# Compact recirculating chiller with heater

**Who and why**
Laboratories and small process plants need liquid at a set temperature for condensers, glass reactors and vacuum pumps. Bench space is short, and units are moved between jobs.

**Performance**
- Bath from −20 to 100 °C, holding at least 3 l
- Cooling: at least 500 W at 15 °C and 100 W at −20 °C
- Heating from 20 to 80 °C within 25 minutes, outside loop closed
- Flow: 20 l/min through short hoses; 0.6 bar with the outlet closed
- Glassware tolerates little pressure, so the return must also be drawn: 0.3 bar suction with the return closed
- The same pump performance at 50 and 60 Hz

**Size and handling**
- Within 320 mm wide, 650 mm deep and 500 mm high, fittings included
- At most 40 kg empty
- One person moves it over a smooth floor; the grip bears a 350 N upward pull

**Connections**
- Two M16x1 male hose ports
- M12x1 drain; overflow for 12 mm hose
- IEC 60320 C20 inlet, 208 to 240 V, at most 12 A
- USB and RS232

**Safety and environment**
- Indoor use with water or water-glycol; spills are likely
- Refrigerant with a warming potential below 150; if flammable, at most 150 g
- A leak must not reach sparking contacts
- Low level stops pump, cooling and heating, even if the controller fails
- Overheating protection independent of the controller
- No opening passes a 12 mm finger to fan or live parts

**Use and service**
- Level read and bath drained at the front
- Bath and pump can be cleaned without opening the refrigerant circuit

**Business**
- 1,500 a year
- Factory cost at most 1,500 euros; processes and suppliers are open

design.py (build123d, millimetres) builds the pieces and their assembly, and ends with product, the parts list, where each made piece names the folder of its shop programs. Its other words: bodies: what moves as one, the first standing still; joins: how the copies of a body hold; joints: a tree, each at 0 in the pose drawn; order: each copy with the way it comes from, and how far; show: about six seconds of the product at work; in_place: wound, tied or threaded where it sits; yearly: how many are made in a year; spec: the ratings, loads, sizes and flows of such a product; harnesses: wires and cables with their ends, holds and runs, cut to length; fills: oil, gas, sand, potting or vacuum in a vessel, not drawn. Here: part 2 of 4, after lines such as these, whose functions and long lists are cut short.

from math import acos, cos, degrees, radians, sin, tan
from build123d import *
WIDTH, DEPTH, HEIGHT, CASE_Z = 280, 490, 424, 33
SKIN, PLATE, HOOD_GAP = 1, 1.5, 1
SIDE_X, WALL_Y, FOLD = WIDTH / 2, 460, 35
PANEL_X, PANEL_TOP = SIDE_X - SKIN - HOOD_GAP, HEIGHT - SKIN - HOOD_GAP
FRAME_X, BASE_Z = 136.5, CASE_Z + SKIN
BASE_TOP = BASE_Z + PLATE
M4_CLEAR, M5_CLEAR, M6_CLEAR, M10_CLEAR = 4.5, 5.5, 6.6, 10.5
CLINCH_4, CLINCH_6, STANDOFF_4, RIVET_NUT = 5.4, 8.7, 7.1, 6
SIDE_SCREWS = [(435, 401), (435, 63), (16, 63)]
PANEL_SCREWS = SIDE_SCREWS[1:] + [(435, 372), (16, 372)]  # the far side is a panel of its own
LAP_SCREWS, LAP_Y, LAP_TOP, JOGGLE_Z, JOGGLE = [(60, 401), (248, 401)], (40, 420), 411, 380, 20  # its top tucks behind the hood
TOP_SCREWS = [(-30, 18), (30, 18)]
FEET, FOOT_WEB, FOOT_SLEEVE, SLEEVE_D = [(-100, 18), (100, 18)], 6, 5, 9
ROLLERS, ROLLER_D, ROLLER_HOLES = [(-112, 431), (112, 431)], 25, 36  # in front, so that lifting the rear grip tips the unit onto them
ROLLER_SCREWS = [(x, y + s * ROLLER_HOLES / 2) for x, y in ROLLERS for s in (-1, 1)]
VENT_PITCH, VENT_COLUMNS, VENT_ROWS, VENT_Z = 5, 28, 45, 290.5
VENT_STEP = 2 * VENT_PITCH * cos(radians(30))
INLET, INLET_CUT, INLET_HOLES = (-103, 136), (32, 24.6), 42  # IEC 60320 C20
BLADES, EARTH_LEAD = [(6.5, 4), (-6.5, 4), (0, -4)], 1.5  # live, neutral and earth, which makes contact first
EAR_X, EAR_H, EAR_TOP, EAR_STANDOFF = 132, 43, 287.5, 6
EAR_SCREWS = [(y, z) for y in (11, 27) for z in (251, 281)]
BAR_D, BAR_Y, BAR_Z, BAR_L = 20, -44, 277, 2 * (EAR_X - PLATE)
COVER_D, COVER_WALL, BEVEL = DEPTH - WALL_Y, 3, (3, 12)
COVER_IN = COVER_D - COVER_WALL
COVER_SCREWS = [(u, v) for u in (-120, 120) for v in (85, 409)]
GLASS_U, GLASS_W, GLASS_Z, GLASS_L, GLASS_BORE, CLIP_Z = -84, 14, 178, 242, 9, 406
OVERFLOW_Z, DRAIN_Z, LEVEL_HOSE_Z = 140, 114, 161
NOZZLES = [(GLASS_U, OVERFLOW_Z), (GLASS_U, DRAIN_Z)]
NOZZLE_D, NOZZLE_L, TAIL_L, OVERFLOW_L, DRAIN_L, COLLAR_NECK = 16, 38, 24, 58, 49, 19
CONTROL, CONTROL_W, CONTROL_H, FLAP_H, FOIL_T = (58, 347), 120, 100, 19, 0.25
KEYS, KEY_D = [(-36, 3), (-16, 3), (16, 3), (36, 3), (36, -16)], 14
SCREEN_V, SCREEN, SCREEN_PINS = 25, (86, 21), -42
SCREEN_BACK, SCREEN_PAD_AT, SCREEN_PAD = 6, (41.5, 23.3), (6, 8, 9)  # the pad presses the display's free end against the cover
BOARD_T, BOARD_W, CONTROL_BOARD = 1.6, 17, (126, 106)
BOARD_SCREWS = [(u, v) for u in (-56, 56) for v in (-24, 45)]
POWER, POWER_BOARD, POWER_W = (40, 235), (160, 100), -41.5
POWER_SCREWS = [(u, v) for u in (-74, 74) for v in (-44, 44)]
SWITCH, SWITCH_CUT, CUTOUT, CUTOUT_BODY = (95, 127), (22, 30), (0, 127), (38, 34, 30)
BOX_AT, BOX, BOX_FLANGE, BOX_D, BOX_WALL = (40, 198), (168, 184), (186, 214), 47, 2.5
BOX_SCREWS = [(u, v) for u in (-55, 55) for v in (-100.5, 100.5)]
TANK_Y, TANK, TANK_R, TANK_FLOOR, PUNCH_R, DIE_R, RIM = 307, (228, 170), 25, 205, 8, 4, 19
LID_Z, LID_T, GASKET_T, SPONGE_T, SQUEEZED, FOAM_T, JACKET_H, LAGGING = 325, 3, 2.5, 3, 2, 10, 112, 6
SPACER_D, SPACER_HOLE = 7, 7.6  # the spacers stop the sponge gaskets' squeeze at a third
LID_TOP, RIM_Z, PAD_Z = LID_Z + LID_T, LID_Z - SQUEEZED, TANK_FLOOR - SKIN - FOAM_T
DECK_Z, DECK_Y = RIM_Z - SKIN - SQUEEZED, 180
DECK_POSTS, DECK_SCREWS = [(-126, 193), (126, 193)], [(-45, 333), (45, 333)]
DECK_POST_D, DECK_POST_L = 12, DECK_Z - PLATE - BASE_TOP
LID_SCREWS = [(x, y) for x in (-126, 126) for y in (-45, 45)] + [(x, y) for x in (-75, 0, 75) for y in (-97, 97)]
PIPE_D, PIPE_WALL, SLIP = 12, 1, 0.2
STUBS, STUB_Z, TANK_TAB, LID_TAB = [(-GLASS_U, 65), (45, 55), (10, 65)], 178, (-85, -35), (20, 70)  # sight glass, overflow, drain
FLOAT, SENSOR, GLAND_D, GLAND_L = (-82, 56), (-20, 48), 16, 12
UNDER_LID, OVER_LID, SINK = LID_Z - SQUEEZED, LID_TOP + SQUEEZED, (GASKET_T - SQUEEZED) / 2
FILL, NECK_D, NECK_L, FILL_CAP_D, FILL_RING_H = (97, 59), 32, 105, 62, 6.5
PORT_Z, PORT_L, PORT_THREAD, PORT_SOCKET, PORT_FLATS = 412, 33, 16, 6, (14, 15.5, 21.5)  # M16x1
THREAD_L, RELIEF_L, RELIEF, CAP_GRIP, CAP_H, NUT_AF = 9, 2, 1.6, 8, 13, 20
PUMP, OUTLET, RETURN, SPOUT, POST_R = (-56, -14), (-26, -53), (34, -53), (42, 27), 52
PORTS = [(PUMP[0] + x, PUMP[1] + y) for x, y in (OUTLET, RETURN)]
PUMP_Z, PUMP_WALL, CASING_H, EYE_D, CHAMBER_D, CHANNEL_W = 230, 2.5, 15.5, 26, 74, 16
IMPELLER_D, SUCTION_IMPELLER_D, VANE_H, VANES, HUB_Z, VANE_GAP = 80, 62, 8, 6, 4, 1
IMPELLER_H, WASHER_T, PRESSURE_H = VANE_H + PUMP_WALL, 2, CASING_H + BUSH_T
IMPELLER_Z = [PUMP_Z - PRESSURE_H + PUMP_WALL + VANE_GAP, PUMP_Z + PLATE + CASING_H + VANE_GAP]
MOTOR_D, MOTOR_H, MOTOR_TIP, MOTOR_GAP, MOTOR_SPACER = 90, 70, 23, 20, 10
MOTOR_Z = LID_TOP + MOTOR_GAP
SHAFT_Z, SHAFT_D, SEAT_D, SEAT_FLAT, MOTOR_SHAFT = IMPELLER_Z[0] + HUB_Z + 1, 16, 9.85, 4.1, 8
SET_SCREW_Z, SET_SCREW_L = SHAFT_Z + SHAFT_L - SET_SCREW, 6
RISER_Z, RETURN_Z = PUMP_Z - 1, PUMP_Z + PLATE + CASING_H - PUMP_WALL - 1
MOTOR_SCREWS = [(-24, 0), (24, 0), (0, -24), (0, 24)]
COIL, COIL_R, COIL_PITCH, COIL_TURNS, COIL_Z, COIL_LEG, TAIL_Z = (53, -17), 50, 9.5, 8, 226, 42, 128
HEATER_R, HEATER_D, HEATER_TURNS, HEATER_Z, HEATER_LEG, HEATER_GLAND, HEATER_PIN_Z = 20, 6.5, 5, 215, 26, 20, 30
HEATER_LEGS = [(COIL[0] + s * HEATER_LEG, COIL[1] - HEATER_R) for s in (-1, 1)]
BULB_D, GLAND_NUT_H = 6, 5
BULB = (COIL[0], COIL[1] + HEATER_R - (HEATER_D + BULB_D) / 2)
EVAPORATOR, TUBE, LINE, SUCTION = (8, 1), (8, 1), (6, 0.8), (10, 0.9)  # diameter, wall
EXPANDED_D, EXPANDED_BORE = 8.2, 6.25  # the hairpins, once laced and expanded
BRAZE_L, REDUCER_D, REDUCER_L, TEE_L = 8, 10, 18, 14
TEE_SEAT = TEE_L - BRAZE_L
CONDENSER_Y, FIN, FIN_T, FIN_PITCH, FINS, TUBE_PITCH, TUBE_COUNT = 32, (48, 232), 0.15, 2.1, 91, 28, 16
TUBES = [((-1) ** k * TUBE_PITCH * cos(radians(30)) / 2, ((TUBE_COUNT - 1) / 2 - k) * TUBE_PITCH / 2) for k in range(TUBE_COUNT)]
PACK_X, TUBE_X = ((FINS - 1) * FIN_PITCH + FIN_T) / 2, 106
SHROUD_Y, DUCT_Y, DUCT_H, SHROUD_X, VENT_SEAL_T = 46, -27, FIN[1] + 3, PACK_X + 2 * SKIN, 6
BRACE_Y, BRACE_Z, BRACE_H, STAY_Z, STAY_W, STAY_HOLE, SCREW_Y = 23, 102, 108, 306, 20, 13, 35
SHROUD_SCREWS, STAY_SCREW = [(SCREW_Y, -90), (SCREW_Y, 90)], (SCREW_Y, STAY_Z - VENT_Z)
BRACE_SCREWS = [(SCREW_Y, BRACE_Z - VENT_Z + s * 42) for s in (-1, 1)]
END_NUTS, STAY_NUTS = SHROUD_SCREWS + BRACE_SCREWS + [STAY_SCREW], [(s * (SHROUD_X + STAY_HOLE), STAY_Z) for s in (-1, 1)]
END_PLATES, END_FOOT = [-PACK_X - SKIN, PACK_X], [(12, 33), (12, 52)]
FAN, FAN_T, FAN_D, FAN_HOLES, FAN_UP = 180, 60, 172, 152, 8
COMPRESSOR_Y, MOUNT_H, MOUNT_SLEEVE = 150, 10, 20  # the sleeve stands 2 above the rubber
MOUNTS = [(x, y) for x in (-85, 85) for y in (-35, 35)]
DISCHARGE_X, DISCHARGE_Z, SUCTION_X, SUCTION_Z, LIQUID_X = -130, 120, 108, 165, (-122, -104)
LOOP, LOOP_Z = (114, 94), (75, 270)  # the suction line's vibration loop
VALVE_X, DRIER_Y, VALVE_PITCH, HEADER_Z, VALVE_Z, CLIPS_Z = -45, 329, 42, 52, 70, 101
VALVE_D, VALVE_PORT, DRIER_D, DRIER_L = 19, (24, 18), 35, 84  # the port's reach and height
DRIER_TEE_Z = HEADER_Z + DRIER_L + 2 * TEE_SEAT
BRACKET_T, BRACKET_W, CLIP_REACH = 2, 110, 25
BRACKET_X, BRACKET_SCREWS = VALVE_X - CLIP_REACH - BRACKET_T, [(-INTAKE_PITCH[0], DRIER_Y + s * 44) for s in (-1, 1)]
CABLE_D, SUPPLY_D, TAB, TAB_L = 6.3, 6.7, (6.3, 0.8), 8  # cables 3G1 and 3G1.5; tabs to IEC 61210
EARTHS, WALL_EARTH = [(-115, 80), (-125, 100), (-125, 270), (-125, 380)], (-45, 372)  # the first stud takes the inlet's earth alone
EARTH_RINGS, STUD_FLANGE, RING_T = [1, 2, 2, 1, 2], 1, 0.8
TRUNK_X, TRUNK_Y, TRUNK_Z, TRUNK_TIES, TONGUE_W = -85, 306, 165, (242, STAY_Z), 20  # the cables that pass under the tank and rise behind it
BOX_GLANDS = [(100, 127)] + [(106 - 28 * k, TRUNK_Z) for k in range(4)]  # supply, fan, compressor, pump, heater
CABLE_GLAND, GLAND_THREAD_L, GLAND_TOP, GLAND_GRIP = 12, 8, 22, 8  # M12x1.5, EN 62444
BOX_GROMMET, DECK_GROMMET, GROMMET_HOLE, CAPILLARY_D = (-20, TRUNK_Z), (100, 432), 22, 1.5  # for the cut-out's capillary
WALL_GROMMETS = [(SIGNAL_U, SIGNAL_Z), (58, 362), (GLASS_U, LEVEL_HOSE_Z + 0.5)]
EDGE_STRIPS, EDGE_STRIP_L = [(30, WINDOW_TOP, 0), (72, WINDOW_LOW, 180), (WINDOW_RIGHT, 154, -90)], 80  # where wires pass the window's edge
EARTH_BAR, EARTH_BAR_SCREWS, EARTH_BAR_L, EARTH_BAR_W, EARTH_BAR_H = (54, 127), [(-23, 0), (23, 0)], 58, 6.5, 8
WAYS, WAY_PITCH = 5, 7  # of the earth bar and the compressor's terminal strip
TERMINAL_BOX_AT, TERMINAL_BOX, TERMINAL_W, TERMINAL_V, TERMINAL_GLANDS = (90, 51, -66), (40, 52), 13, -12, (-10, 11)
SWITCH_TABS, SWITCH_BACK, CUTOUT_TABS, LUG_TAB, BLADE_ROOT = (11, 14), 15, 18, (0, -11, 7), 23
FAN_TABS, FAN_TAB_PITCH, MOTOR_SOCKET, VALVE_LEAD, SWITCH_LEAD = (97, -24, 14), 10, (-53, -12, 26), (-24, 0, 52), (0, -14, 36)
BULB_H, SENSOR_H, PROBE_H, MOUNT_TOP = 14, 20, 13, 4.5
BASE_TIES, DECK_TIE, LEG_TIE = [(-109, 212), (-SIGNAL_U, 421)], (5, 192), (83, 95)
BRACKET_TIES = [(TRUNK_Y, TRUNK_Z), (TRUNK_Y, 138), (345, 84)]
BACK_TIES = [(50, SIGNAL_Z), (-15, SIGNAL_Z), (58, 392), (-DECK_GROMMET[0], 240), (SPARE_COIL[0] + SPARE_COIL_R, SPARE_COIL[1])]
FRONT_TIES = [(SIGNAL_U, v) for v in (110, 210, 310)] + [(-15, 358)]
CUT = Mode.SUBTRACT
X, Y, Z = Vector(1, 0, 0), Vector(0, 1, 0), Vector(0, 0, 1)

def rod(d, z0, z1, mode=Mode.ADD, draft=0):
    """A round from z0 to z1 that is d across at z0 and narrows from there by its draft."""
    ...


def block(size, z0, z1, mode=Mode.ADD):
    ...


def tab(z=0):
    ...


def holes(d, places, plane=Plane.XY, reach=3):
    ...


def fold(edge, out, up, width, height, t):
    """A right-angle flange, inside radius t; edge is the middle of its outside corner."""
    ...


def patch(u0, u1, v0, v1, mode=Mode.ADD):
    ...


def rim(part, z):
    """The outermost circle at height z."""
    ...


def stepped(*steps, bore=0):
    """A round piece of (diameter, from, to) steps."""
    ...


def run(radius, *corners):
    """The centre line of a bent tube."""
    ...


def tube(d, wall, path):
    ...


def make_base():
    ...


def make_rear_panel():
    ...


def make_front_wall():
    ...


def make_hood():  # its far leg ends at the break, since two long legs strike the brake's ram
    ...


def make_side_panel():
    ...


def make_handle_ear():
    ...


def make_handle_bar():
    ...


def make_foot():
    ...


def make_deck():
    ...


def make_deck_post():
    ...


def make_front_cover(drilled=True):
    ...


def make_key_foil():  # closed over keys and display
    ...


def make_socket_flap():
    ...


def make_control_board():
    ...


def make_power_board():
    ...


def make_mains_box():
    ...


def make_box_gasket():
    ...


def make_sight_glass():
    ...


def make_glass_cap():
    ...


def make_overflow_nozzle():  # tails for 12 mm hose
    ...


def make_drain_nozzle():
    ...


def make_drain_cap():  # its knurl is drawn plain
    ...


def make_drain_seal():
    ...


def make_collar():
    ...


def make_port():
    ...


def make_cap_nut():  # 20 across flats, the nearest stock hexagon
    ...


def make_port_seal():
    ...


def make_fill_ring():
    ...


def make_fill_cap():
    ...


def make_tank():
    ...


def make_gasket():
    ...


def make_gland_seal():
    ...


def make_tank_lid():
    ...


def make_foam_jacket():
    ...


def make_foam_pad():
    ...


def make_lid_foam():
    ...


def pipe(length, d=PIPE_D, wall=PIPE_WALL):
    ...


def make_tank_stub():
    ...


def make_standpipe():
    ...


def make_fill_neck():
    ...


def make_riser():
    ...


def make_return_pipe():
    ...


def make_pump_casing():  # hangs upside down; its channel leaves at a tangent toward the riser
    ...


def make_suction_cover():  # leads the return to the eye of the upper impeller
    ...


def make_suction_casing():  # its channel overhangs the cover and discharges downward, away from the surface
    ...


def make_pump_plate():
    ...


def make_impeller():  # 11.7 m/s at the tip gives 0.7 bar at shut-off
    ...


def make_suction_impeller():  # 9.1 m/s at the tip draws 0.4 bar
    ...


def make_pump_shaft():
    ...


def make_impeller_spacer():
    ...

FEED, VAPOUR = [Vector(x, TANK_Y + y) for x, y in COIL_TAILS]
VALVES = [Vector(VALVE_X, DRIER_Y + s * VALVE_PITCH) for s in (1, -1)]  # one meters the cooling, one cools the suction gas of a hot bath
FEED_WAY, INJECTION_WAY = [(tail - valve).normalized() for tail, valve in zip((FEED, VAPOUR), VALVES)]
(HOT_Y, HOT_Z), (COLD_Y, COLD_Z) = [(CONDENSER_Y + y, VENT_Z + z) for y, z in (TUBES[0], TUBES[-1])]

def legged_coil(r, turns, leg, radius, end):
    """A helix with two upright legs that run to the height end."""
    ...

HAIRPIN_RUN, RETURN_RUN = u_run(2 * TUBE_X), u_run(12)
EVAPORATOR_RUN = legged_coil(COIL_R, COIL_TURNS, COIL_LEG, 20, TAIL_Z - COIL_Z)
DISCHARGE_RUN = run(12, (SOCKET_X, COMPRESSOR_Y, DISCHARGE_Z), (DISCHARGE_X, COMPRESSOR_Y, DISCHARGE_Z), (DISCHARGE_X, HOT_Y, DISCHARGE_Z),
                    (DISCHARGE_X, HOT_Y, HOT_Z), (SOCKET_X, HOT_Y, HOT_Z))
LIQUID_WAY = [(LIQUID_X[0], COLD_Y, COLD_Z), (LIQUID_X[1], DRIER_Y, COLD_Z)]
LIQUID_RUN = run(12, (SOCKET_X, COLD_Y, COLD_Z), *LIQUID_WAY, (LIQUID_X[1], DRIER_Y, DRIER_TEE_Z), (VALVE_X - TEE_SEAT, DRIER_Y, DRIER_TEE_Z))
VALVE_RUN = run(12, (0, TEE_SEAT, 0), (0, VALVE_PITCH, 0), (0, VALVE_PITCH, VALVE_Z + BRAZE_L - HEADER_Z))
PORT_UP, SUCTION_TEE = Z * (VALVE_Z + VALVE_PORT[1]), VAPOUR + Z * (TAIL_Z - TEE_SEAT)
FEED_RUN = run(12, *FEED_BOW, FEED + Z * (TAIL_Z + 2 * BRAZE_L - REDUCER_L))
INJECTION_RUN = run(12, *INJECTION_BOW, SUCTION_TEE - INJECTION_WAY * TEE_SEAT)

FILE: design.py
SUCTION_BOW = [VAPOUR + Z * LOOP_Z[0], *[(*LOOP, z) for z in LOOP_Z], (SUCTION_X, COMPRESSOR_Y, LOOP_Z[1])]
SUCTION_RUN = run(20, SUCTION_TEE - Z * TEE_SEAT, *SUCTION_BOW, (SUCTION_X, COMPRESSOR_Y, SUCTION_Z - BRAZE_L))


def make_fin_pack():  # 1.9 m2 of air side
    with BuildPart() as pack:
        with BuildSketch(*[Plane.XY.offset(k * FIN_PITCH) for k in range(FINS)]):
            Rectangle(*FIN)
        extrude(amount=FIN_T)
        with Locations(*TUBES):
            rod(EXPANDED_D + 2 * FIN_T, 0, 2 * PACK_X)
            rod(EXPANDED_D, 0, 2 * PACK_X, CUT)
    return pack.part


def make_end_plate():
    foot, low, heel, toe = BASE_TOP - VENT_Z, -DUCT_H / 2, BRACE_Y + 3, 59
    with BuildPart() as plate:
        with BuildSketch():
            patch(DUCT_Y, SHROUD_Y - 2.5, low - 13, DUCT_H / 2)
            patch(heel, toe, foot + 2 * SKIN, low - 2)
        extrude(amount=SKIN)
        fold(((heel + toe) / 2, foot, 0), -Y, Z, toe - heel, 20, SKIN)
        holes(EXPANDED_D, TUBES)
        holes(CLINCH_4, END_NUTS)
        holes(M4_CLEAR, [LEG_TIE], Pos(-CONDENSER_Y, -VENT_Z))
        holes(CLINCH_4, END_FOOT, Plane.ZX.offset(foot))
    return plate.part


def make_shroud():  # its long flanges close the fins above and below, as far as the vent seal
    with BuildPart() as shroud:
        block((2 * PACK_X, DUCT_H - 4 * SKIN), 0, SKIN)
        for s in (-1, 1):
            fold((s * SHROUD_X, 0, 0), X * s, Z, DUCT_H - 4 * SKIN, 20, SKIN)
            fold((0, s * DUCT_H / 2, 0), Y * s, Z, 2 * PACK_X - 1, SHROUD_Y - DUCT_Y, SKIN)
            holes(M4_CLEAR, [(z, SHROUD_Y - y) for y, z in SHROUD_SCREWS + [STAY_SCREW]], Plane.YZ.offset(s * SHROUD_X))
        holes(FAN_D, [(0, FAN_UP)])
        holes(CLINCH_4, GridLocations(FAN_HOLES, FAN_HOLES, 2, 2), Pos(0, FAN_UP))
    return shroud.part


def make_leg_brace():
    with BuildPart() as brace:
        block((2 * PACK_X, BRACE_H), 0, SKIN)
        for s in (-1, 1):
            fold((s * SHROUD_X, 0, 0), X * s, Z, BRACE_H, 20, SKIN)
            holes(M4_CLEAR, [(z + VENT_Z - BRACE_Z, y - BRACE_Y) for y, z in BRACE_SCREWS], Plane.YZ.offset(s * SHROUD_X))
    return brace.part


def make_condenser_stay():  # ties the condenser to the deck
    reach = DECK_Y - CONDENSER_Y - SCREW_Y
    with BuildPart() as stay:
        with BuildSketch():
            patch(-8, reach - 2 * PLATE, -STAY_W / 2, STAY_W / 2)
        extrude(amount=PLATE)
        fold((reach, 0, 0), X, Z, STAY_W, STAY_HOLE + 8, PLATE)
        holes(M4_CLEAR + 1, [(0, 0)])
        holes(M4_CLEAR + 1, [(0, STAY_HOLE)], Plane.YZ.offset(reach))
    return stay.part


def make_vent_seal():  # blanks the vents beside the condenser
    with BuildPart() as seal:
        with BuildSketch():
            RectangleRounded(VENT_COLUMNS * VENT_STEP, DUCT_H + 10, 2)
            RectangleRounded(2 * PACK_X - 4, DUCT_H - 7, 2, mode=CUT)
        extrude(amount=VENT_SEAL_T)
    return seal.part


def make_valve_bracket():
    with BuildPart() as bracket:
        with BuildSketch():
            patch(-BRACKET_W / 2, BRACKET_W / 2, BASE_TOP + 2 * BRACKET_T, CLIPS_Z + 8)
            with Locations((TRUNK_Y - DRIER_Y, 0)):  # a tongue carries the mains cables clear of the liquid line
                patch(-TONGUE_W / 2, TONGUE_W / 2, CLIPS_Z, TRUNK_Z + TONGUE_W / 2)
        extrude(amount=BRACKET_T)
        holes(M4_CLEAR, BRACKET_TIES, Pos(-DRIER_Y, 0))
        fold((0, BASE_TOP, 0), -Y, Z, BRACKET_W, 21, BRACKET_T)
        holes(M4_CLEAR, GridLocations(VALVE_PITCH, 0, 3, 1), Pos(0, CLIPS_Z))
        holes(CLINCH_4, [(x - BRACKET_X, y - DRIER_Y) for x, y in BRACKET_SCREWS], Plane.ZX.offset(BASE_TOP))
    return bracket.part


def make_hairpin():
    with BuildPart() as hairpin:
        add(tube(*TUBE, HAIRPIN_RUN))
        with Locations(Plane.YZ), GridLocations(TUBE_PITCH, 0, 2, 1):
            for d, mode in ((EXPANDED_D, Mode.ADD), (EXPANDED_BORE, CUT)):
                rod(d, 0, 2 * TUBE_X - 5, mode)
    return hairpin.part


def make_return_bend():
    return tube(*LINE, RETURN_RUN)


def make_evaporator():  # 0.07 m2 under the liquid
    return tube(*EVAPORATOR, EVAPORATOR_RUN)


def make_discharge_line():
    return tube(*LINE, DISCHARGE_RUN)


def make_liquid_line():
    return tube(*LINE, LIQUID_RUN)


def make_suction_line():
    return tube(*SUCTION, SUCTION_RUN)


def make_valve_line():
    return tube(*LINE, VALVE_RUN)


def make_feed_line():
    return tube(*LINE, FEED_RUN)


def make_injection_line():
    return tube(*LINE, INJECTION_RUN)


def make_reducer():
    with BuildPart() as reducer:
        rod(REDUCER_D, BRAZE_L - REDUCER_L, BRAZE_L)
        rod(EVAPORATOR[0] + SLIP, 0, BRAZE_L, CUT)
        Hole((LINE[0] + SLIP) / 2)
    return reducer.part


# ---- Bought units

def make_compressor():
    with BuildPart() as unit:
        with BuildSketch(Plane.XY.offset(MOUNT_H + 1)):
            SlotOverall(176, 144)
        extrude(amount=150)
        fillet(unit.edges().group_by(Axis.Z)[-1], 55)
        fillet(unit.edges().group_by(Axis.Z)[0], 40)
        with BuildSketch(Plane.XY.offset(95)):
            SlotOverall(181, 149)
        extrude(amount=8)
        with BuildSketch(Plane.XY.offset(MOUNT_H)):
            RectangleRounded(198, 98, 14)
        extrude(amount=3)
        holes(16, MOUNTS, Plane.XY.offset(MOUNT_H))
        with Locations((0, 82)):  # starter, capacitor and overload
            block((60, 40), 50, 92)
        with Locations(TERMINALS):  # terminal box: earth, N, two bridged ways for L, and the motor's common
            wide, high = TERMINAL_BOX
            block(TERMINAL_BOX, 0, 36)
            block((wide - 4, high - 12), 0, 2, CUT)
            block((wide - 4, high - 10), 2, 8, CUT)
            with Locations((0, (high / 2 - 5 + TERMINAL_V) / 2)):
                block((wide - 4, high / 2 - 5 - TERMINAL_V), 8, 24, CUT)
            with Locations((0, TERMINAL_V - 5)), GridLocations(WAY_PITCH, 0, WAYS, 1):
                rod(4.5, 6.5, 8)
        holes(3.2, GridLocations(0, WAY_PITCH, 1, WAYS), TERMINALS * Pos(0, TERMINAL_V, TERMINAL_W) * UPWARD, 8)
        holes(CABLE_GLAND, TERMINAL_ENTRIES, reach=GLAND_THREAD_L)
        with Locations(Plane.YZ), Locations((0, DISCHARGE_Z - BASE_TOP)):
            rod(TUBE[0], -75, -TUBE_X)
            rod(LINE[0] + SLIP, -86, -TUBE_X, CUT)
            with Locations((-25, -20)):  # charging stub, pinched shut
                rod(LINE[0], 65, 115)
        add(tube(12, 0.9, run(16, (75, 0, 85), (SUCTION_X, 0, 85), (SUCTION_X, 0, SUCTION_Z - BASE_TOP))))
    return unit.part


def make_drier():
    with BuildPart() as drier:
        rod(DRIER_D, 13, DRIER_L - 13)
        chamfer(drier.edges().filter_by(GeomType.CIRCLE), 6)
        rod(LINE[0], 0, DRIER_L)
        Hole(LINE[0] / 2 - LINE[1])
    return drier.part


def make_tee(upper=LINE[0], lower=LINE[0]):
    with BuildPart() as tee:
        rod(lower + 2.2, -TEE_L, TEE_L)
        with Locations(Plane.YZ):
            rod(LINE[0] + 1.8, 0, TEE_L)
            rod(LINE[0] - 1.6, 0, TEE_L, CUT)
            rod(LINE[0] + SLIP, TEE_SEAT, TEE_L, CUT)
        rod(upper + SLIP, TEE_SEAT, TEE_L, CUT)
        rod(lower + SLIP, -TEE_SEAT, -TEE_L, CUT)
        Hole(upper / 2 - 0.5)
    return tee.part


def make_valve():  # its needle is drawn open
    reach, high = VALVE_PORT
    with BuildPart() as valve:
        add(stepped((LINE[0] + 2, 0, 12), (VALVE_D, 12, 39), (38, 39, 65), (17, 65, 73)))
        with Locations(VALVE_LEAD):
            Box(8, 12, 10, align=(Align.MIN, Align.CENTER, Align.CENTER))
        with Locations(Plane.YZ), Locations((0, high)):
            rod(LINE[0] + 2, 0, reach)
            rod(3, 0, reach, CUT)
            rod(LINE[0] + SLIP, reach - BRAZE_L, reach, CUT)
        rod(4, 0, high + 2, CUT)
        rod(LINE[0] + SLIP, 0, BRAZE_L, CUT)
    return valve.part


def make_pressure_switch():  # its cable is potted into the cap
    with BuildPart() as switch:
        add(stepped((LINE[0], TEE_SEAT, 20), (20, 20, 42)))
        with Locations(Pos(SWITCH_LEAD) * UPWARD):
            rod(9, 0, 8)
    return switch.part


def make_pipe_probe():
    with BuildPart() as probe:
        rod(SUCTION[0] + 1.2, -5, 5)
        with Locations(Plane.YZ):
            rod(5, 0, PROBE_H)
        Hole(SUCTION[0] / 2)
    return probe.part


def make_pipe_damper():  # slides down the deck post and closes round the liquid line
    with BuildPart() as damper:
        with Locations((*DECK_POSTS[0], COLD_Z)):
            with Locations((6, 0)):
                Box(32, 20, 16)
            rod(DECK_POST_D - 0.4, -8, 8, CUT)
            with Locations((14, 0)):
                block((4, 20), -8, 0, CUT)
        add(tube(LINE[0] - 0.4, 0, run(0, *LIQUID_WAY)), mode=CUT)
    return damper.part


def lagging(d, path, *openings, wall=LAGGING):
    """A foam sleeve on a line of diameter d, notched along x of each opening."""
    with BuildPart() as sleeve:
        add(tube(d + 2 * wall, wall, path))
        for place in openings:
            with Locations(place * Plane.YZ.location):
                rod(7.5, 0, d + wall, CUT)
    return sleeve.part


def make_fan_frame():
    with BuildPart() as frame:
        with BuildSketch():
            RectangleRounded(FAN, FAN, 12)
            Circle(FAN_D / 2, mode=CUT)
        extrude(amount=FAN_T)
        for size in ((FAN, 7), (7, FAN)):
            block(size, FAN_T - 4, FAN_T)
        rod(64, FAN_T - 8, FAN_T)
        rod(20, 10, FAN_T)
        with Locations(FAN_TABS):  # live, neutral and the frame's earth
            block((2 * FAN_TABS[0] - FAN, 3 * FAN_TAB_PITCH), -12, 0)
            with GridLocations(0, FAN_TAB_PITCH, 1, 3):
                tab()
        holes(M4_CLEAR, GridLocations(FAN_HOLES, FAN_HOLES, 2, 2), reach=FAN_T)
    return frame.part


def make_fan_rotor():
    with BuildPart() as rotor:
        with Locations((0, 0, 22)), PolarLocations(54, 5):
            Box(66, 52, 2, rotation=(35, 0, 0))
        rod(FAN_D - 4, 0, FAN_T, Mode.INTERSECT)
        rod(64, 4, FAN_T - 9)
        rod(20.1, 9.9, FAN_T, CUT)
    return rotor.part


def make_pump_motor():
    with BuildPart() as motor:
        rod(MOTOR_D, 0, MOTOR_H)
        fillet(rim(motor, MOTOR_H), 6)
        with Locations(Pos(MOTOR_SOCKET) * UPWARD):  # socket for a Mini-Fit plug of three in a row
            block((22, 22), 0, 24)
            block((14.2, 5.8), 0, 9.5, CUT)
        rod(MOTOR_SHAFT + 0.05, 0, 20, CUT)
        holes(4, MOTOR_SCREWS, reach=12)
    return motor.part


def make_set_screw():  # ISO 4027, cone point of 90 degrees
    with BuildPart() as grub:
        rod(4, 0, -SET_SCREW_L)
        chamfer(rim(grub, -SET_SCREW_L), 1.8)
    return grub.part


def make_motor_shaft():
    with BuildPart() as shaft:
        rod(MOTOR_SHAFT - 0.02, -MOTOR_TIP, 20)
        chamfer(rim(shaft, -MOTOR_TIP), 1)
        with Locations((MOTOR_SHAFT / 2, 0)):
            block((1, MOTOR_SHAFT), -MOTOR_TIP, -9, CUT)
        with Locations(Plane.YZ.offset(SHAFT_D / 2)), Locations((0, SET_SCREW_Z - MOTOR_Z)):
            add(make_set_screw(), mode=CUT)  # a dimple in the flat bears the impellers' downward thrust
    return shaft.part


def make_heater():
    top = UNDER_LID - HEATER_Z
    with BuildPart() as heater:
        add(tube(HEATER_D, 0, legged_coil(HEATER_R, HEATER_TURNS, HEATER_LEG, 12, top - 2)))
        with Locations((0, -HEATER_R, top)), GridLocations(2 * HEATER_LEG, 0, 2, 1):
            add(stepped((GLAND_D, -2, 0), (10, 0, HEATER_GLAND), (3, HEATER_GLAND, HEATER_PIN_Z)))
            tab(HEATER_PIN_Z)
    return heater.part


def make_heater_lug():  # locked between two nuts on the sheath, so that no rubber bears its contact force
    with BuildPart() as lug:
        rod(18, 0, 1)
        with Locations((0, LUG_TAB[1] / 2)):
            block((TAB[0], TAB[1] - LUG_TAB[1]), 0, 1)
        with Locations(LUG_TAB):
            block(TAB, -LUG_TAB[2], TAB_L)
        Hole(M10_CLEAR / 2)
    return lug.part


def make_heater_boot():  # slides down the wire, over receptacle and pin
    with BuildPart() as boot:
        rod(13, -3, 32)
        rod(9.6, -3, 30, CUT)
        Hole(1.6)
    return boot.part


def make_cutout():
    with BuildPart() as cutout:
        block(CUTOUT_BODY[:2], -CUTOUT_BODY[2], 0)
        with Locations(*CUTOUT_TABS_AT):
            tab()
        rod(10, 0, 8)
        rod(6, 8, COVER_D)
        block((6, 1), COVER_D - 2, COVER_D, CUT)
    return cutout.part


def make_bulb_tie():  # lies aslant round the bulb and the heater's top turn
    with BuildPart() as tie:
        with BuildSketch():
            RectangleRounded(10.6, HEATER_D + BULB_D + 1.2, 2.6)
            RectangleRounded(9.4, HEATER_D + BULB_D, 2, mode=CUT)
        extrude(amount=0.3, both=True)
    return tie.part


def make_roller_fork():
    with BuildPart() as fork:
        block((26, 48), -2, 0)
        with BuildSketch(Plane.YZ):
            Polygon((-13, 0), (-6, -26), (6, -26), (13, 0), align=None)
        extrude(amount=10, both=True)
        block((16, 30), -30, -2, CUT)
        with Locations(Plane.YZ), Locations((0, ROLLER_D / 2 - CASE_Z)):
            rod(5, -11.5, 11.5)
        holes(M4_CLEAR, GridLocations(0, ROLLER_HOLES, 1, 2))
    return fork.part


def snap_in(cut, bezel, proud, deep, panel):
    """The housing of a snap-in unit: bezel, body and two barbs behind the panel."""
    with BuildPart() as unit:
        with BuildSketch():
            RectangleRounded(*bezel, 1.5)
        extrude(amount=proud)
        block((cut[0] - 0.2, cut[1] - 0.2), -deep, 0)
        with BuildSketch(Plane.XY.offset(-panel)):
            Rectangle(10, cut[1] + 0.8)
        extrude(amount=-4, taper=10)
    return unit.part


def make_mains_inlet():  # IEC 60320 C20
    with BuildPart() as inlet:
        add(snap_in(INLET_CUT, (36, 29), 3, 21, SKIN))
        with BuildSketch(Plane.XY.offset(3)):
            RectangleRounded(29, 21, 3)
        extrude(amount=-20, mode=CUT)
        with Locations(*BLADES):
            block((5, 2), -21, 0, CUT)
    return inlet.part


def make_inlet_blade():
    with BuildPart() as blade:
        block((5, 2), -BLADE_ROOT, -2)
        tab(-BLADE_ROOT - TAB_L)
    return blade.part


def make_mains_switch():
    with BuildPart() as switch:
        add(snap_in(SWITCH_CUT, (25, 33), 2, SWITCH_BACK, COVER_WALL))
        block((19, 26), -6, 2, CUT)
        with GridLocations(*SWITCH_TABS, 2, 2):
            tab(-SWITCH_BACK - TAB_L)
        with Locations(Plane.YZ):
            rod(2, -10, 10)
    return switch.part


def make_rocker():
    with BuildPart() as rocker:
        with BuildSketch(Plane.YZ):
            Polygon((-12, -3), (12, -1), (12, 7), (0, 4), (-12, 3), align=None)
            Circle(1.05, mode=CUT)
        extrude(amount=9.3, both=True)
    return rocker.part


def make_display():
    with BuildPart() as display:
        with Locations((SCREEN_PINS, 0)):
            block((2.5, 18), 0, SCREEN_BACK)
        block((90, 27), SCREEN_BACK, COVER_IN - BOARD_W)
        block((SCREEN[0] - 1, SCREEN[1] - 1), SCREEN_BACK, COVER_D - BOARD_W - 0.3)
    return display.part


def make_key_switch():
    with BuildPart() as switch:
        block((12, 12), 0, 4)
        rod(6.1, 1.5, 4, CUT)
    return switch.part


def push_in_foot(sheet):
    rod(M4_CLEAR - 0.2, 0, -sheet)
    rod(M4_CLEAR + 0.7, -sheet, -sheet - 3, draft=15)


def make_tie_mount(sheet):  # the bundle lies along x, and the tie passes under the bridge
    with BuildPart() as mount:
        block((12, 8), 0, MOUNT_TOP)
        block((5.2, 8), 1.5, MOUNT_TOP - 1.2, CUT)
        push_in_foot(sheet)
    return mount.part


def make_cable_gland():  # drawn closed on its cable
    with BuildPart() as gland:
        rod(16.8, 5.5, GLAND_TOP)
        fillet(rim(gland, GLAND_TOP), 4)
        with BuildSketch():
            RegularPolygon(7.5, 6, major_radius=False)
        extrude(amount=GLAND_TOP, mode=Mode.INTERSECT)
        add(nut(CABLE_GLAND, 15, 3.5))
        rod(CABLE_GLAND, -GLAND_THREAD_L, 5.5)
        rod(7.5, -GLAND_THREAD_L, GLAND_TOP - GLAND_GRIP, CUT)
        Hole(SUPPLY_D / 2)
    return gland.part


def make_earth_bar():
    with BuildPart() as bar:
        block((EARTH_BAR_L, EARTH_BAR_W), 0, EARTH_BAR_H)
        with GridLocations(WAY_PITCH, 0, WAYS, 1):
            rod(5, EARTH_BAR_H, EARTH_BAR_H + 2.5)
            block((0.8, 5), EARTH_BAR_H + 1.3, EARTH_BAR_H + 2.5, CUT)
        holes(4, GridLocations(0, WAY_PITCH, 1, WAYS), Pos(0, 0, EARTH_BAR_H / 2) * UPWARD, EARTH_BAR_W)
        holes(3.2, EARTH_BAR_SCREWS, reach=EARTH_BAR_H)
    return bar.part


def make_edge_strip():
    with BuildPart() as strip:
        Box(EDGE_STRIP_L, 4, SKIN + 3)
        Box(EDGE_STRIP_L, 2, SKIN, align=(Align.CENTER, Align.MIN, Align.CENTER), mode=CUT)
    return strip.part


def make_earth_tab():
    with BuildPart() as earth:
        rod(8, 0, 1)
        tab(1)
    return earth.part


def make_clip(d, reach, sheet):
    with BuildPart() as clip:
        block((10, 10), 0, reach - 5)
        block((7.6, 10), 1.5, reach, CUT)
        push_in_foot(sheet)
        with Locations(Plane.ZX), Locations((reach, 0)):
            rod(d + 2.6, -5, 5)
            rod(d, -5, 5, CUT)
        block((0.8 * d, 10), reach, reach + d, CUT)
    return clip.part


def grommet(sheet, bore=15):  # a membrane, which seals round the cables, is drawn open
    lip = sheet / 2
    return stepped((24, -lip - 2.4, -lip), (GROMMET_HOLE, -lip, lip), (26, lip, lip + 2.4), bore=bore)


def hose_run(stub, level, *corners, top=STUB_Z + 14):
    """Down from a stub of the tank, across to the sight glass's side and on through corners (y, z)."""
    x, y = stub[0], TANK_Y + stub[1]
    across = [(-GLASS_U, y, level)] if x != -GLASS_U else []
    return run(17, (x, y, top), (x, y, level), *across, *[(-GLASS_U, v, z) for v, z in corners])


def hose(*way):  # the bore is drawn 0.4 under the tails that it grips
    return tube(PIPE_D + 4, 2.2, hose_run(*way))


def screw(d, length, head, high, key, domed=True):
    with BuildPart() as part:
        rod(head, 0, high)
        fillet(rim(part, high), high * (0.85 if domed else 0.1))
        rod(d, 0, -length)
        with BuildSketch(Plane.XY.offset(high)):
            if key:
                RegularPolygon(key / 2, 6, major_radius=False)
            else:
                Rectangle(d, 0.6)
                Rectangle(0.6, d)
        extrude(amount=-0.6 * high, mode=CUT)
    return part.part


def nut(d, across, high):
    with BuildPart() as part:
        with BuildSketch():
            RegularPolygon(across / 2, 6, major_radius=False)
            Circle(d / 2, mode=CUT)
        extrude(amount=high)
    return part.part


# ---- Places

FLIP = Rot(Y=180)
REAR = Plane.XZ.location
FRONT = Plane((0, WALL_Y, 0), x_dir=-X, z_dir=Y).location
ACROSS, UPWARD = Plane.YZ.location, Plane.ZX.location
PANEL = FRONT * Pos(CONTROL)
POWER_AT = FRONT * Pos(*POWER, POWER_W)
MAINS_BOX = FRONT * Pos(*BOX_AT, -SKIN - SQUEEZED) * FLIP
ENTRY_W = BOX_WALL / 2 - SKIN - SQUEEZED - BOX_D
BATH = Pos(0, TANK_Y)
PUMP_AT = BATH * Pos(PUMP)
CONDENSER = Pos(0, CONDENSER_Y, VENT_Z) * ACROSS
SHROUD_AT, BRACE_AT = [Plane((0, CONDENSER_Y + y, z), x_dir=-X, z_dir=Y).location for y, z in ((SHROUD_Y, VENT_Z), (BRACE_Y, BRACE_Z))]
FAN_AT = SHROUD_AT * Pos(0, FAN_UP)
BRACKET = ACROSS * Pos(DRIER_Y, 0, BRACKET_X)
VALVES_AT = [Plane(valve + Z * VALVE_Z, x_dir=way).location for valve, way in zip(VALVES, (FEED_WAY, INJECTION_WAY))]
LIQUID_TEES = [Plane((VALVE_X, DRIER_Y, z), x_dir=branch, z_dir=way).location for z, branch, way in ((HEADER_Z, Z, Y), (DRIER_TEE_Z, -Z, X))]
SUCTION_TEE_AT = Plane(SUCTION_TEE, x_dir=-INJECTION_WAY).location
PROBES = [Plane(FEED + Z * TAIL_Z, x_dir=X).location, Plane((*LOOP, 215), x_dir=-X).location]
COMPRESSOR = Pos(0, COMPRESSOR_Y, BASE_TOP)
PORT_TOP = PORT_Z + PORT_L


def at(places, z, frame=Location(), turn=Location()):
    return [frame * Pos(u, v, z) * turn for u, v in places]


def both_sides(places, x, inward=False):
    """Places on the condenser's two sides, x from its middle."""
    turn = FLIP if inward else Location()
    return at(places, -x, CONDENSER, Rot(X=180) * turn) + at(places, x, CONDENSER, turn)


def between_tubes(k, x, way):
    """Where a U joins condenser tubes k and k + 1, with its open ends at x."""
    a, b = Vector(TUBES[k]), Vector(TUBES[k + 1])
    return CONDENSER * Plane((a + b) / 2 + Z * x, x_dir=Z * way, z_dir=Z.cross(b - a)).location


FAN_SCREWS = [(s * FAN_HOLES / 2, t * FAN_HOLES / 2) for s in (-1, 1) for t in (-1, 1)]

HOOD_FIXINGS = at(TOP_SCREWS, PANEL_TOP) + at(SIDE_SCREWS, PANEL_X, ACROSS) + at(SIDE_SCREWS[:1] + PANEL_SCREWS + LAP_SCREWS, -PANEL_X, ACROSS, FLIP)
GLASS = (-GLASS_U, WALL_Y + GLASS_W)
EARTH_TABS = {"Rear panel-1": REAR * Pos(-85, 80, -SKIN) * FLIP, "Front wall-1": FRONT * Pos(90, 66, -SKIN) * FLIP, "Tank lid-1": BATH * Pos(*LID_TAB, LID_TOP),
              "Side panel-1": ACROSS * Pos(330, 90, SKIN - SIDE_X), "Hood-1": Pos(20, 405, HEIGHT - SKIN) * FLIP, "Tank-1": BATH * Pos(*TANK_TAB, TANK_FLOOR - SKIN) * FLIP}
EARTH_STUDS = at(EARTHS, BASE_TOP) + at([WALL_EARTH], -SKIN, FRONT, FLIP)
EARTH_STACKS = [stud * Pos(0, 0, STUD_FLANGE + rings * RING_T) for stud, rings in zip(EARTH_STUDS, EARTH_RINGS)]
EARTH_BAR_AT = FRONT * Pos(*EARTH_BAR, POWER_W)
CUTOUT_AT = FRONT * Pos(*CUTOUT, -SKIN)
CUTOUT_TABS_AT = at([(s * CUTOUT_TABS / 2, CUTOUT_BODY[1] / 2) for s in (-1, 1)], -CUTOUT_BODY[2] / 2, turn=Rot(X=-90))
BLADES_AT = [REAR * Pos(INLET) * Pos(*blade, z) for blade, z in zip(BLADES, (0, 0, EARTH_LEAD))]
TERMINALS = ACROSS * Pos(TERMINAL_BOX_AT)
TERMINAL_ENTRIES = at([(u, TERMINAL_BOX[1] / 2) for u in TERMINAL_GLANDS], TERMINAL_W, TERMINALS, UPWARD)
CABLE_GLANDS = at(BOX_GLANDS, ENTRY_W - BOX_WALL / 2, FRONT, FLIP) + [COMPRESSOR * entry for entry in TERMINAL_ENTRIES]
BOX_GROMMET_AT, DECK_GROMMET_AT = FRONT * Pos(*BOX_GROMMET, ENTRY_W), Pos(*DECK_GROMMET, DECK_Z - PLATE / 2)
TURNED = Rot(Z=90)
FAN_TABS_AT, MOTOR_SOCKET_AT = FAN_AT * Pos(FAN_TABS) * TURNED, PUMP_AT * Pos(0, 0, MOTOR_Z) * Pos(MOTOR_SOCKET) * UPWARD * FLIP
TIE_MOUNTS = {
    "Tie mount": at(BASE_TIES, BASE_TOP, turn=TURNED) + at([(TRUNK_X, z) for z in TRUNK_TIES], -DECK_Y, REAR, TURNED) + at([DECK_TIE], DECK_Z),
    "Bracket tie mount": at(BRACKET_TIES, BRACKET_X, ACROSS, FLIP),
    "Wall tie mount": [*at(BACK_TIES[:2], -SKIN, FRONT, FLIP), *at(BACK_TIES[2:], -SKIN, FRONT, FLIP * TURNED), *at(FRONT_TIES[:3], 0, FRONT, TURNED),
                       *at(FRONT_TIES[3:], 0, FRONT), *at([LEG_TIE], END_PLATES[0], ACROSS, FLIP * TURNED)],
}
HEATER_LUG = BATH * Pos(*HEATER_LEGS[0], LID_TOP + GLAND_NUT_H)

if __name__ == "__main__":
    button_4, button_5, cap_4 = screw(4, 8, 7.6, 2.2, 2.5), screw(5, 12, 9.5, 2.75, 3), screw(4, 12, 7, 4, 3, False)
    short_4, washer_6 = screw(4, 6, 7.6, 2.2, 2.5), stepped((18, 0, 1.6), bore=6.4)
    clinch_4 = stepped((CLINCH_4, -0.9, 0), (7.9, 0, 2), bore=4)
    long_4, gland_nut = screw(4, 30, 7, 4, 3, False), nut(10, 16, GLAND_NUT_H)
    assembly = Compound(children=[
        Pos(0, 0, BASE_Z) * make_base(),  # Base-1
        REAR * make_rear_panel(),  # Rear panel-1
        REAR * Pos(0, VENT_Z, -SKIN - VENT_SEAL_T) * make_vent_seal(),  # Vent seal-1
        FRONT * make_front_wall(),  # Front wall-1
        Pos(0, 0, HEIGHT) * make_hood(),  # Hood-1
        Pos(-SIDE_X, 0) * ACROSS * make_side_panel(),  # Side panel-1
        *HOOD_FIXINGS * stepped((RIVET_NUT, -8, 0), (9, 0, HOOD_GAP), bore=4),  # Rivet nut
        *[place * Pos(0, 0, HOOD_GAP + SKIN) * button_4 for place in HOOD_FIXINGS],  # Hood screw
        *[ACROSS * Pos(BAR_Y, BAR_Z, x) for x in (-EAR_X, EAR_X - PLATE)] * make_handle_ear(),  # Handle ear
        *(at(EAR_SCREWS, -PANEL_X, ACROSS) + at(EAR_SCREWS, PANEL_X, ACROSS, FLIP)) * stepped((STANDOFF_4 - 0.1, 0, SKIN), (10, SKIN, EAR_STANDOFF), bore=4),  # Ear standoff
        *(at(EAR_SCREWS, -BAR_L / 2, ACROSS) + at(EAR_SCREWS, BAR_L / 2, ACROSS, FLIP)) * short_4,  # Ear screw
        ACROSS * Pos(BAR_Y, BAR_Z, -BAR_L / 2) * make_handle_bar(),  # Handle bar-1
        *[ACROSS * Pos(BAR_Y, BAR_Z, -EAR_X) * FLIP, ACROSS * Pos(BAR_Y, BAR_Z, EAR_X)] * button_5,  # Bar screw
        *at(ROLLERS, CASE_Z) * make_roller_fork(),  # Roller fork
        *at(ROLLERS, ROLLER_D / 2, turn=ACROSS) * stepped((ROLLER_D, -7.5, 7.5), bore=5.1),  # Roller
        *at(ROLLER_SCREWS, BASE_TOP) * clinch_4,  # Roller nut
        *at(ROLLER_SCREWS, CASE_Z - 2, turn=FLIP) * button_4,  # Roller screw
        *at(FEET, CASE_Z, turn=FLIP) * make_foot(),  # Foot
        *at(FEET, BASE_TOP) * stepped((CLINCH_6, -0.9, 0), (11, 0, 4), bore=6),  # Foot nut
        *at(FEET, CASE_Z, turn=FLIP) * stepped((SLEEVE_D, 0, FOOT_SLEEVE), bore=M6_CLEAR),  # Foot sleeve
        *at(FEET, CASE_Z - FOOT_SLEEVE, turn=FLIP) * washer_6,  # Foot washer
        *at(FEET, CASE_Z - FOOT_SLEEVE - 1.6, turn=FLIP) * screw(6, 16, 10.5, 3.3, 4),  # Foot screw
        *EARTH_STUDS * stepped((10, 0, STUD_FLANGE), (4, 0, 12)),  # Earth stud
        *EARTH_STACKS * stepped((8, 0, 0.5), bore=4.3),  # Earth washer
        *[place * Pos(0, 0, 0.5) for place in EARTH_STACKS] * nut(4, 7, 3.2),  # Earth nut
        *list(EARTH_TABS.values()) * make_earth_tab(),  # Earth tab
        *TIE_MOUNTS["Tie mount"] * make_tie_mount(PLATE),  # Tie mount
        *TIE_MOUNTS["Bracket tie mount"] * make_tie_mount(BRACKET_T),  # Bracket tie mount
        *TIE_MOUNTS["Wall tie mount"] * make_tie_mount(SKIN),  # Wall tie mount
        REAR * Pos(INLET) * make_mains_inlet(),  # Mains inlet-1
        *BLADES_AT * make_inlet_blade(),  # Inlet blade

        FRONT * make_front_cover(),  # Front cover-1
        *at(COVER_SCREWS, 0, FRONT, FLIP) * stepped((5, -8, 0), bore=4),  # Cover insert
        *at(COVER_SCREWS, -SKIN, FRONT, FLIP) * button_4,  # Cover screw
        PANEL * Pos(0, 0, COVER_D) * make_key_foil(),  # Key foil-1
        PANEL * Pos(0, 0, COVER_D) * make_socket_flap(),  # Socket flap-1
        PANEL * Pos(0, 0, BOARD_W - BOARD_T) * make_control_board(),  # Control board-1
        *at(BOARD_SCREWS, BOARD_W - BOARD_T, PANEL, FLIP) * screw(2.9, 9.5, 5.5, 2.4, 0),  # Control screw
        PANEL * Pos(0, SCREEN_V, BOARD_W) * make_display(),  # Display-1
        PANEL * Pos(*SCREEN_PAD_AT, BOARD_W + SCREEN_BACK / 2) * Box(*SCREEN_PAD),  # Display pad-1
        *at(KEYS, BOARD_W, PANEL) * make_key_switch(),  # Key switch
        *at(KEYS, BOARD_W, PANEL) * stepped((6, 2, 8), (KEY_D, 8, COVER_D - BOARD_W)),  # Key
        FRONT * Pos(*SWITCH, COVER_D) * make_mains_switch(),  # Mains switch-1
        FRONT * Pos(*SWITCH, COVER_D) * make_rocker(),  # Rocker-1
        POWER_AT * make_power_board(),  # Power board-1
        *at(POWER_SCREWS, BOARD_T, POWER_AT) * screw(2.9, 6.5, 5.5, 2.4, 0),  # Power screw
        MAINS_BOX * make_mains_box(),  # Mains box-1
        MAINS_BOX * Pos(0, 0, -(SPONGE_T + SQUEEZED) / 2) * make_box_gasket(),  # Box gasket-1
        *at(BOX_SCREWS, -SKIN - SQUEEZED, MAINS_BOX, FLIP) * clinch_4,  # Box nut
        *at(BOX_SCREWS, BOX_WALL, MAINS_BOX) * button_4,  # Box screw
        BOX_GROMMET_AT * grommet(BOX_WALL, CAPILLARY_D),  # Box grommet-1
        DECK_GROMMET_AT * grommet(PLATE, CAPILLARY_D),  # Deck grommet-1
        *CABLE_GLANDS * make_cable_gland(),  # Cable gland
        *at(BOX_GLANDS, ENTRY_W + BOX_WALL / 2, FRONT) * nut(CABLE_GLAND, 17, 5),  # Cable gland nut
        EARTH_BAR_AT * make_earth_bar(),  # Earth bar-1
        *at(EARTH_BAR_SCREWS, EARTH_BAR_H, EARTH_BAR_AT) * screw(2.9, 13, 5.5, 2.4, 0),  # Earth bar screw
        *[FRONT * Pos(u, v, -SKIN / 2) * Rot(Z=turn) for u, v, turn in EDGE_STRIPS] * make_edge_strip(),  # Edge strip
        *at(WALL_GROMMETS, -SKIN / 2, FRONT) * grommet(1.2),  # Grommet
        CUTOUT_AT * make_cutout(),  # Thermal cutout-1
        FRONT * Pos(CUTOUT) * gland_nut,  # Cutout nut-1
        Pos(*GLASS, GLASS_Z) * make_sight_glass(),  # Sight glass-1
        FRONT * Pos(GLASS_U, CLIP_Z) * make_clip(PIPE_D, GLASS_W, SKIN),  # Glass clip-1
        Pos(*GLASS, HEIGHT - 0.1) * make_glass_cap(),  # Glass cap-1
        FRONT * Pos(NOZZLES[0]) * make_overflow_nozzle(),  # Overflow nozzle-1
        FRONT * Pos(NOZZLES[1]) * make_drain_nozzle(),  # Drain nozzle-1
        FRONT * Pos(*NOZZLES[1], DRAIN_L - CAP_GRIP) * make_drain_cap(),  # Drain cap-1
        FRONT * Pos(*NOZZLES[1], DRAIN_L + SQUEEZED - GASKET_T) * make_drain_seal(),  # Drain seal-1
        *(at(NOZZLES, COVER_D, FRONT) + at(PORTS, HEIGHT, BATH)) * make_collar(),  # Collar
        hose(STUBS[0], LEVEL_HOSE_Z, (GLASS[1], LEVEL_HOSE_Z), (GLASS[1], GLASS_Z + 12)),  # Level hose-1
        hose(STUBS[1], OVERFLOW_Z, (WALL_Y - 6, OVERFLOW_Z)),  # Overflow hose-1
        hose(STUBS[2], DRAIN_Z, (WALL_Y - 6, DRAIN_Z)),  # Drain hose-1
        lagging(PIPE_D + 4, hose_run(STUBS[0], LEVEL_HOSE_Z, (WALL_Y - 20, LEVEL_HOSE_Z), top=PAD_Z), wall=4),  # Level insulation-1
        lagging(PIPE_D + 4, hose_run(STUBS[2], DRAIN_Z, (WALL_Y - 20, DRAIN_Z), top=PAD_Z), wall=4),  # Drain insulation-1
        *(at(STUBS, STUB_Z + 3, BATH) + at([GLASS], GLASS_Z + 3) + at(NOZZLES, -18, FRONT)) * stepped((16.6, 0, 7), bore=15.4),  # Hose clamp

        BATH * Pos(0, 0, DECK_Z) * make_deck(),  # Deck-1
        *at(DECK_POSTS, BASE_TOP) * make_deck_post(),  # Deck post
        *(at(DECK_POSTS, BASE_Z, turn=FLIP) + at(DECK_POSTS, DECK_Z)) * button_5,  # Post screw
        *at(DECK_SCREWS, 0, FRONT) * clinch_4,  # Deck nut
        *at(DECK_SCREWS, -SKIN - PLATE, FRONT, FLIP) * short_4,  # Deck screw
        BATH * Pos(0, 0, RIM_Z) * make_tank(),  # Tank-1
        *at(STUBS[::2], STUB_Z, BATH) * make_tank_stub(),  # Tank stub
        BATH * Pos(*STUBS[1], STUB_Z) * make_standpipe(),  # Standpipe-1
        BATH * Pos(0, 0, TANK_FLOOR - SKIN) * make_foam_jacket(),  # Foam jacket-1
        BATH * Pos(0, 0, PAD_Z) * make_foam_pad(),  # Foam pad-1
        BATH * Pos(0, 0, LID_TOP) * make_lid_foam(),  # Lid foam-1
        *at(PORTS, LID_TOP + FOAM_T, BATH) * pipe(PORT_Z + 8 - LID_TOP - FOAM_T, NOZZLE_D - 1 + 2 * LAGGING, LAGGING),  # Pipe insulation
        BATH * Pos(*FILL, LID_TOP + FOAM_T) * pipe(PORT_Z - LID_TOP - FOAM_T, NECK_D + 2 * LAGGING, LAGGING),  # Neck insulation-1
        *[BATH * Pos(0, 0, z - (SPONGE_T - SQUEEZED) / 2) for z in (DECK_Z, RIM_Z)] * make_gasket(),  # Gasket
        *at(LID_SCREWS, DECK_Z, BATH) * stepped((SPACER_D, 0, LID_Z - DECK_Z), bore=4.2),  # Lid spacer
        BATH * Pos(0, 0, LID_Z) * make_tank_lid(),  # Tank lid-1
        *at(LID_SCREWS, DECK_Z - PLATE, BATH, FLIP) * clinch_4,  # Lid nut
        *at(LID_SCREWS, LID_TOP, BATH) * cap_4,  # Lid screw
        BATH * Pos(*FILL, LID_Z) * make_fill_neck(),  # Fill neck-1
        BATH * Pos(*FILL, HEIGHT) * make_fill_ring(),  # Fill ring-1
        BATH * Pos(*FILL, HEIGHT + FILL_RING_H) * make_fill_cap(),  # Fill cap-1
        BATH * Pos(*PORTS[0], RISER_Z) * make_riser(),  # Riser-1
        BATH * Pos(*PORTS[1], RETURN_Z) * make_return_pipe(),  # Return pipe-1
        *at(PORTS, PORT_Z, BATH) * make_port(),  # Port
        *at(PORTS, PORT_TOP - CAP_GRIP, BATH) * make_cap_nut(),  # Cap nut
        *at(PORTS, PORT_TOP + SQUEEZED - GASKET_T, BATH) * make_port_seal(),  # Port seal
        BATH * Pos(*COIL, HEATER_Z) * make_heater(),  # Heater-1
        HEATER_LUG * make_heater_lug(),  # Heater lug-1
        HEATER_LUG * Pos(0, 0, 1) * gland_nut,  # Lug nut-1
        *at(HEATER_LEGS, UNDER_LID + HEATER_GLAND, BATH) * make_heater_boot(),  # Heater boot
        BATH * Pos(*BULB, OVER_LID) * stepped((BULB_D, -95, 0), (10, -GLAND_L, 0), (GLAND_D, 0, 6), (3, 6, BULB_H)),  # Cutout bulb-1
        BATH * Pos(BULB[0], BULB[1] + HEATER_D / 2, HEATER_Z + (HEATER_TURNS - 0.5) * COIL_PITCH) * Rot(Y=-45) * make_bulb_tie(),  # Bulb tie-1
        BATH * Pos(*SENSOR, OVER_LID) * stepped((4, -100, 0), (10, -GLAND_L, 0), (GLAND_D, 0, 6), (7, 6, SENSOR_H)),  # Temperature sensor-1
        BATH * Pos(*FLOAT, UNDER_LID) * stepped((14, -57, -55), (8, -55, -2), (14, -17, -15), (GLAND_D, -2, 0), (10, 0, GLAND_L)),  # Level switch-1
        BATH * Pos(*FLOAT, UNDER_LID - 55) * stepped((28, 0, 28), bore=8.4),  # Float-1
        *(at(HEATER_LEGS + [FLOAT], UNDER_LID - SINK, BATH) + at([SENSOR, BULB], LID_TOP - SINK, BATH)) * make_gland_seal(),  # Gland seal
        *(at(HEATER_LEGS + [FLOAT], LID_TOP, BATH) + at([SENSOR, BULB], LID_Z, BATH, FLIP)) * gland_nut,  # Gland nut

        PUMP_AT * Pos(0, 0, MOTOR_Z) * make_pump_motor(),  # Pump motor-1
        PUMP_AT * Pos(0, 0, MOTOR_Z) * make_motor_shaft(),  # Motor shaft-1
        *at(MOTOR_SCREWS, LID_TOP, PUMP_AT) * stepped((MOTOR_SPACER, 0, MOTOR_GAP), bore=4.2),  # Motor spacer
        PUMP_AT * Pos(0, 0, LID_Z) * stepped((SHAFT_D + 8, -4.5, 0), bore=SHAFT_D - 1),  # Shaft seal-1
        *at(MOTOR_SCREWS, LID_Z, PUMP_AT, FLIP) * long_4,  # Motor screw
        PUMP_AT * Pos(0, 0, SHAFT_Z) * make_pump_shaft(),  # Pump shaft-1
        PUMP_AT * Pos(SHAFT_D / 2, 0, SET_SCREW_Z) * ACROSS * make_set_screw(),  # Set screw-1
        PUMP_AT * Pos(0, 0, IMPELLER_Z[0]) * make_impeller(),  # Impeller-1
        PUMP_AT * Pos(0, 0, IMPELLER_Z[1]) * make_suction_impeller(),  # Suction impeller-1
        PUMP_AT * Pos(0, 0, IMPELLER_Z[0] + IMPELLER_H) * make_impeller_spacer(),  # Impeller spacer-1
        PUMP_AT * Pos(0, 0, IMPELLER_Z[0] + HUB_Z - WASHER_T) * stepped((15, 0, WASHER_T), bore=5.3),  # Impeller washer-1
        PUMP_AT * Pos(0, 0, IMPELLER_Z[0] + HUB_Z - WASHER_T) * FLIP * button_5,  # Impeller screw-1
        PUMP_AT * Pos(0, 0, PUMP_Z) * FLIP * make_pump_casing(),  # Pump casing-1
        PUMP_AT * Pos(0, 0, PUMP_Z) * make_pump_plate(),  # Pump plate-1
        PUMP_AT * Pos(0, 0, PUMP_Z + PLATE) * make_suction_cover(),  # Suction cover-1
        PUMP_AT * Pos(0, 0, PUMP_Z + PLATE + CASING_H) * make_suction_casing(),  # Suction casing-1
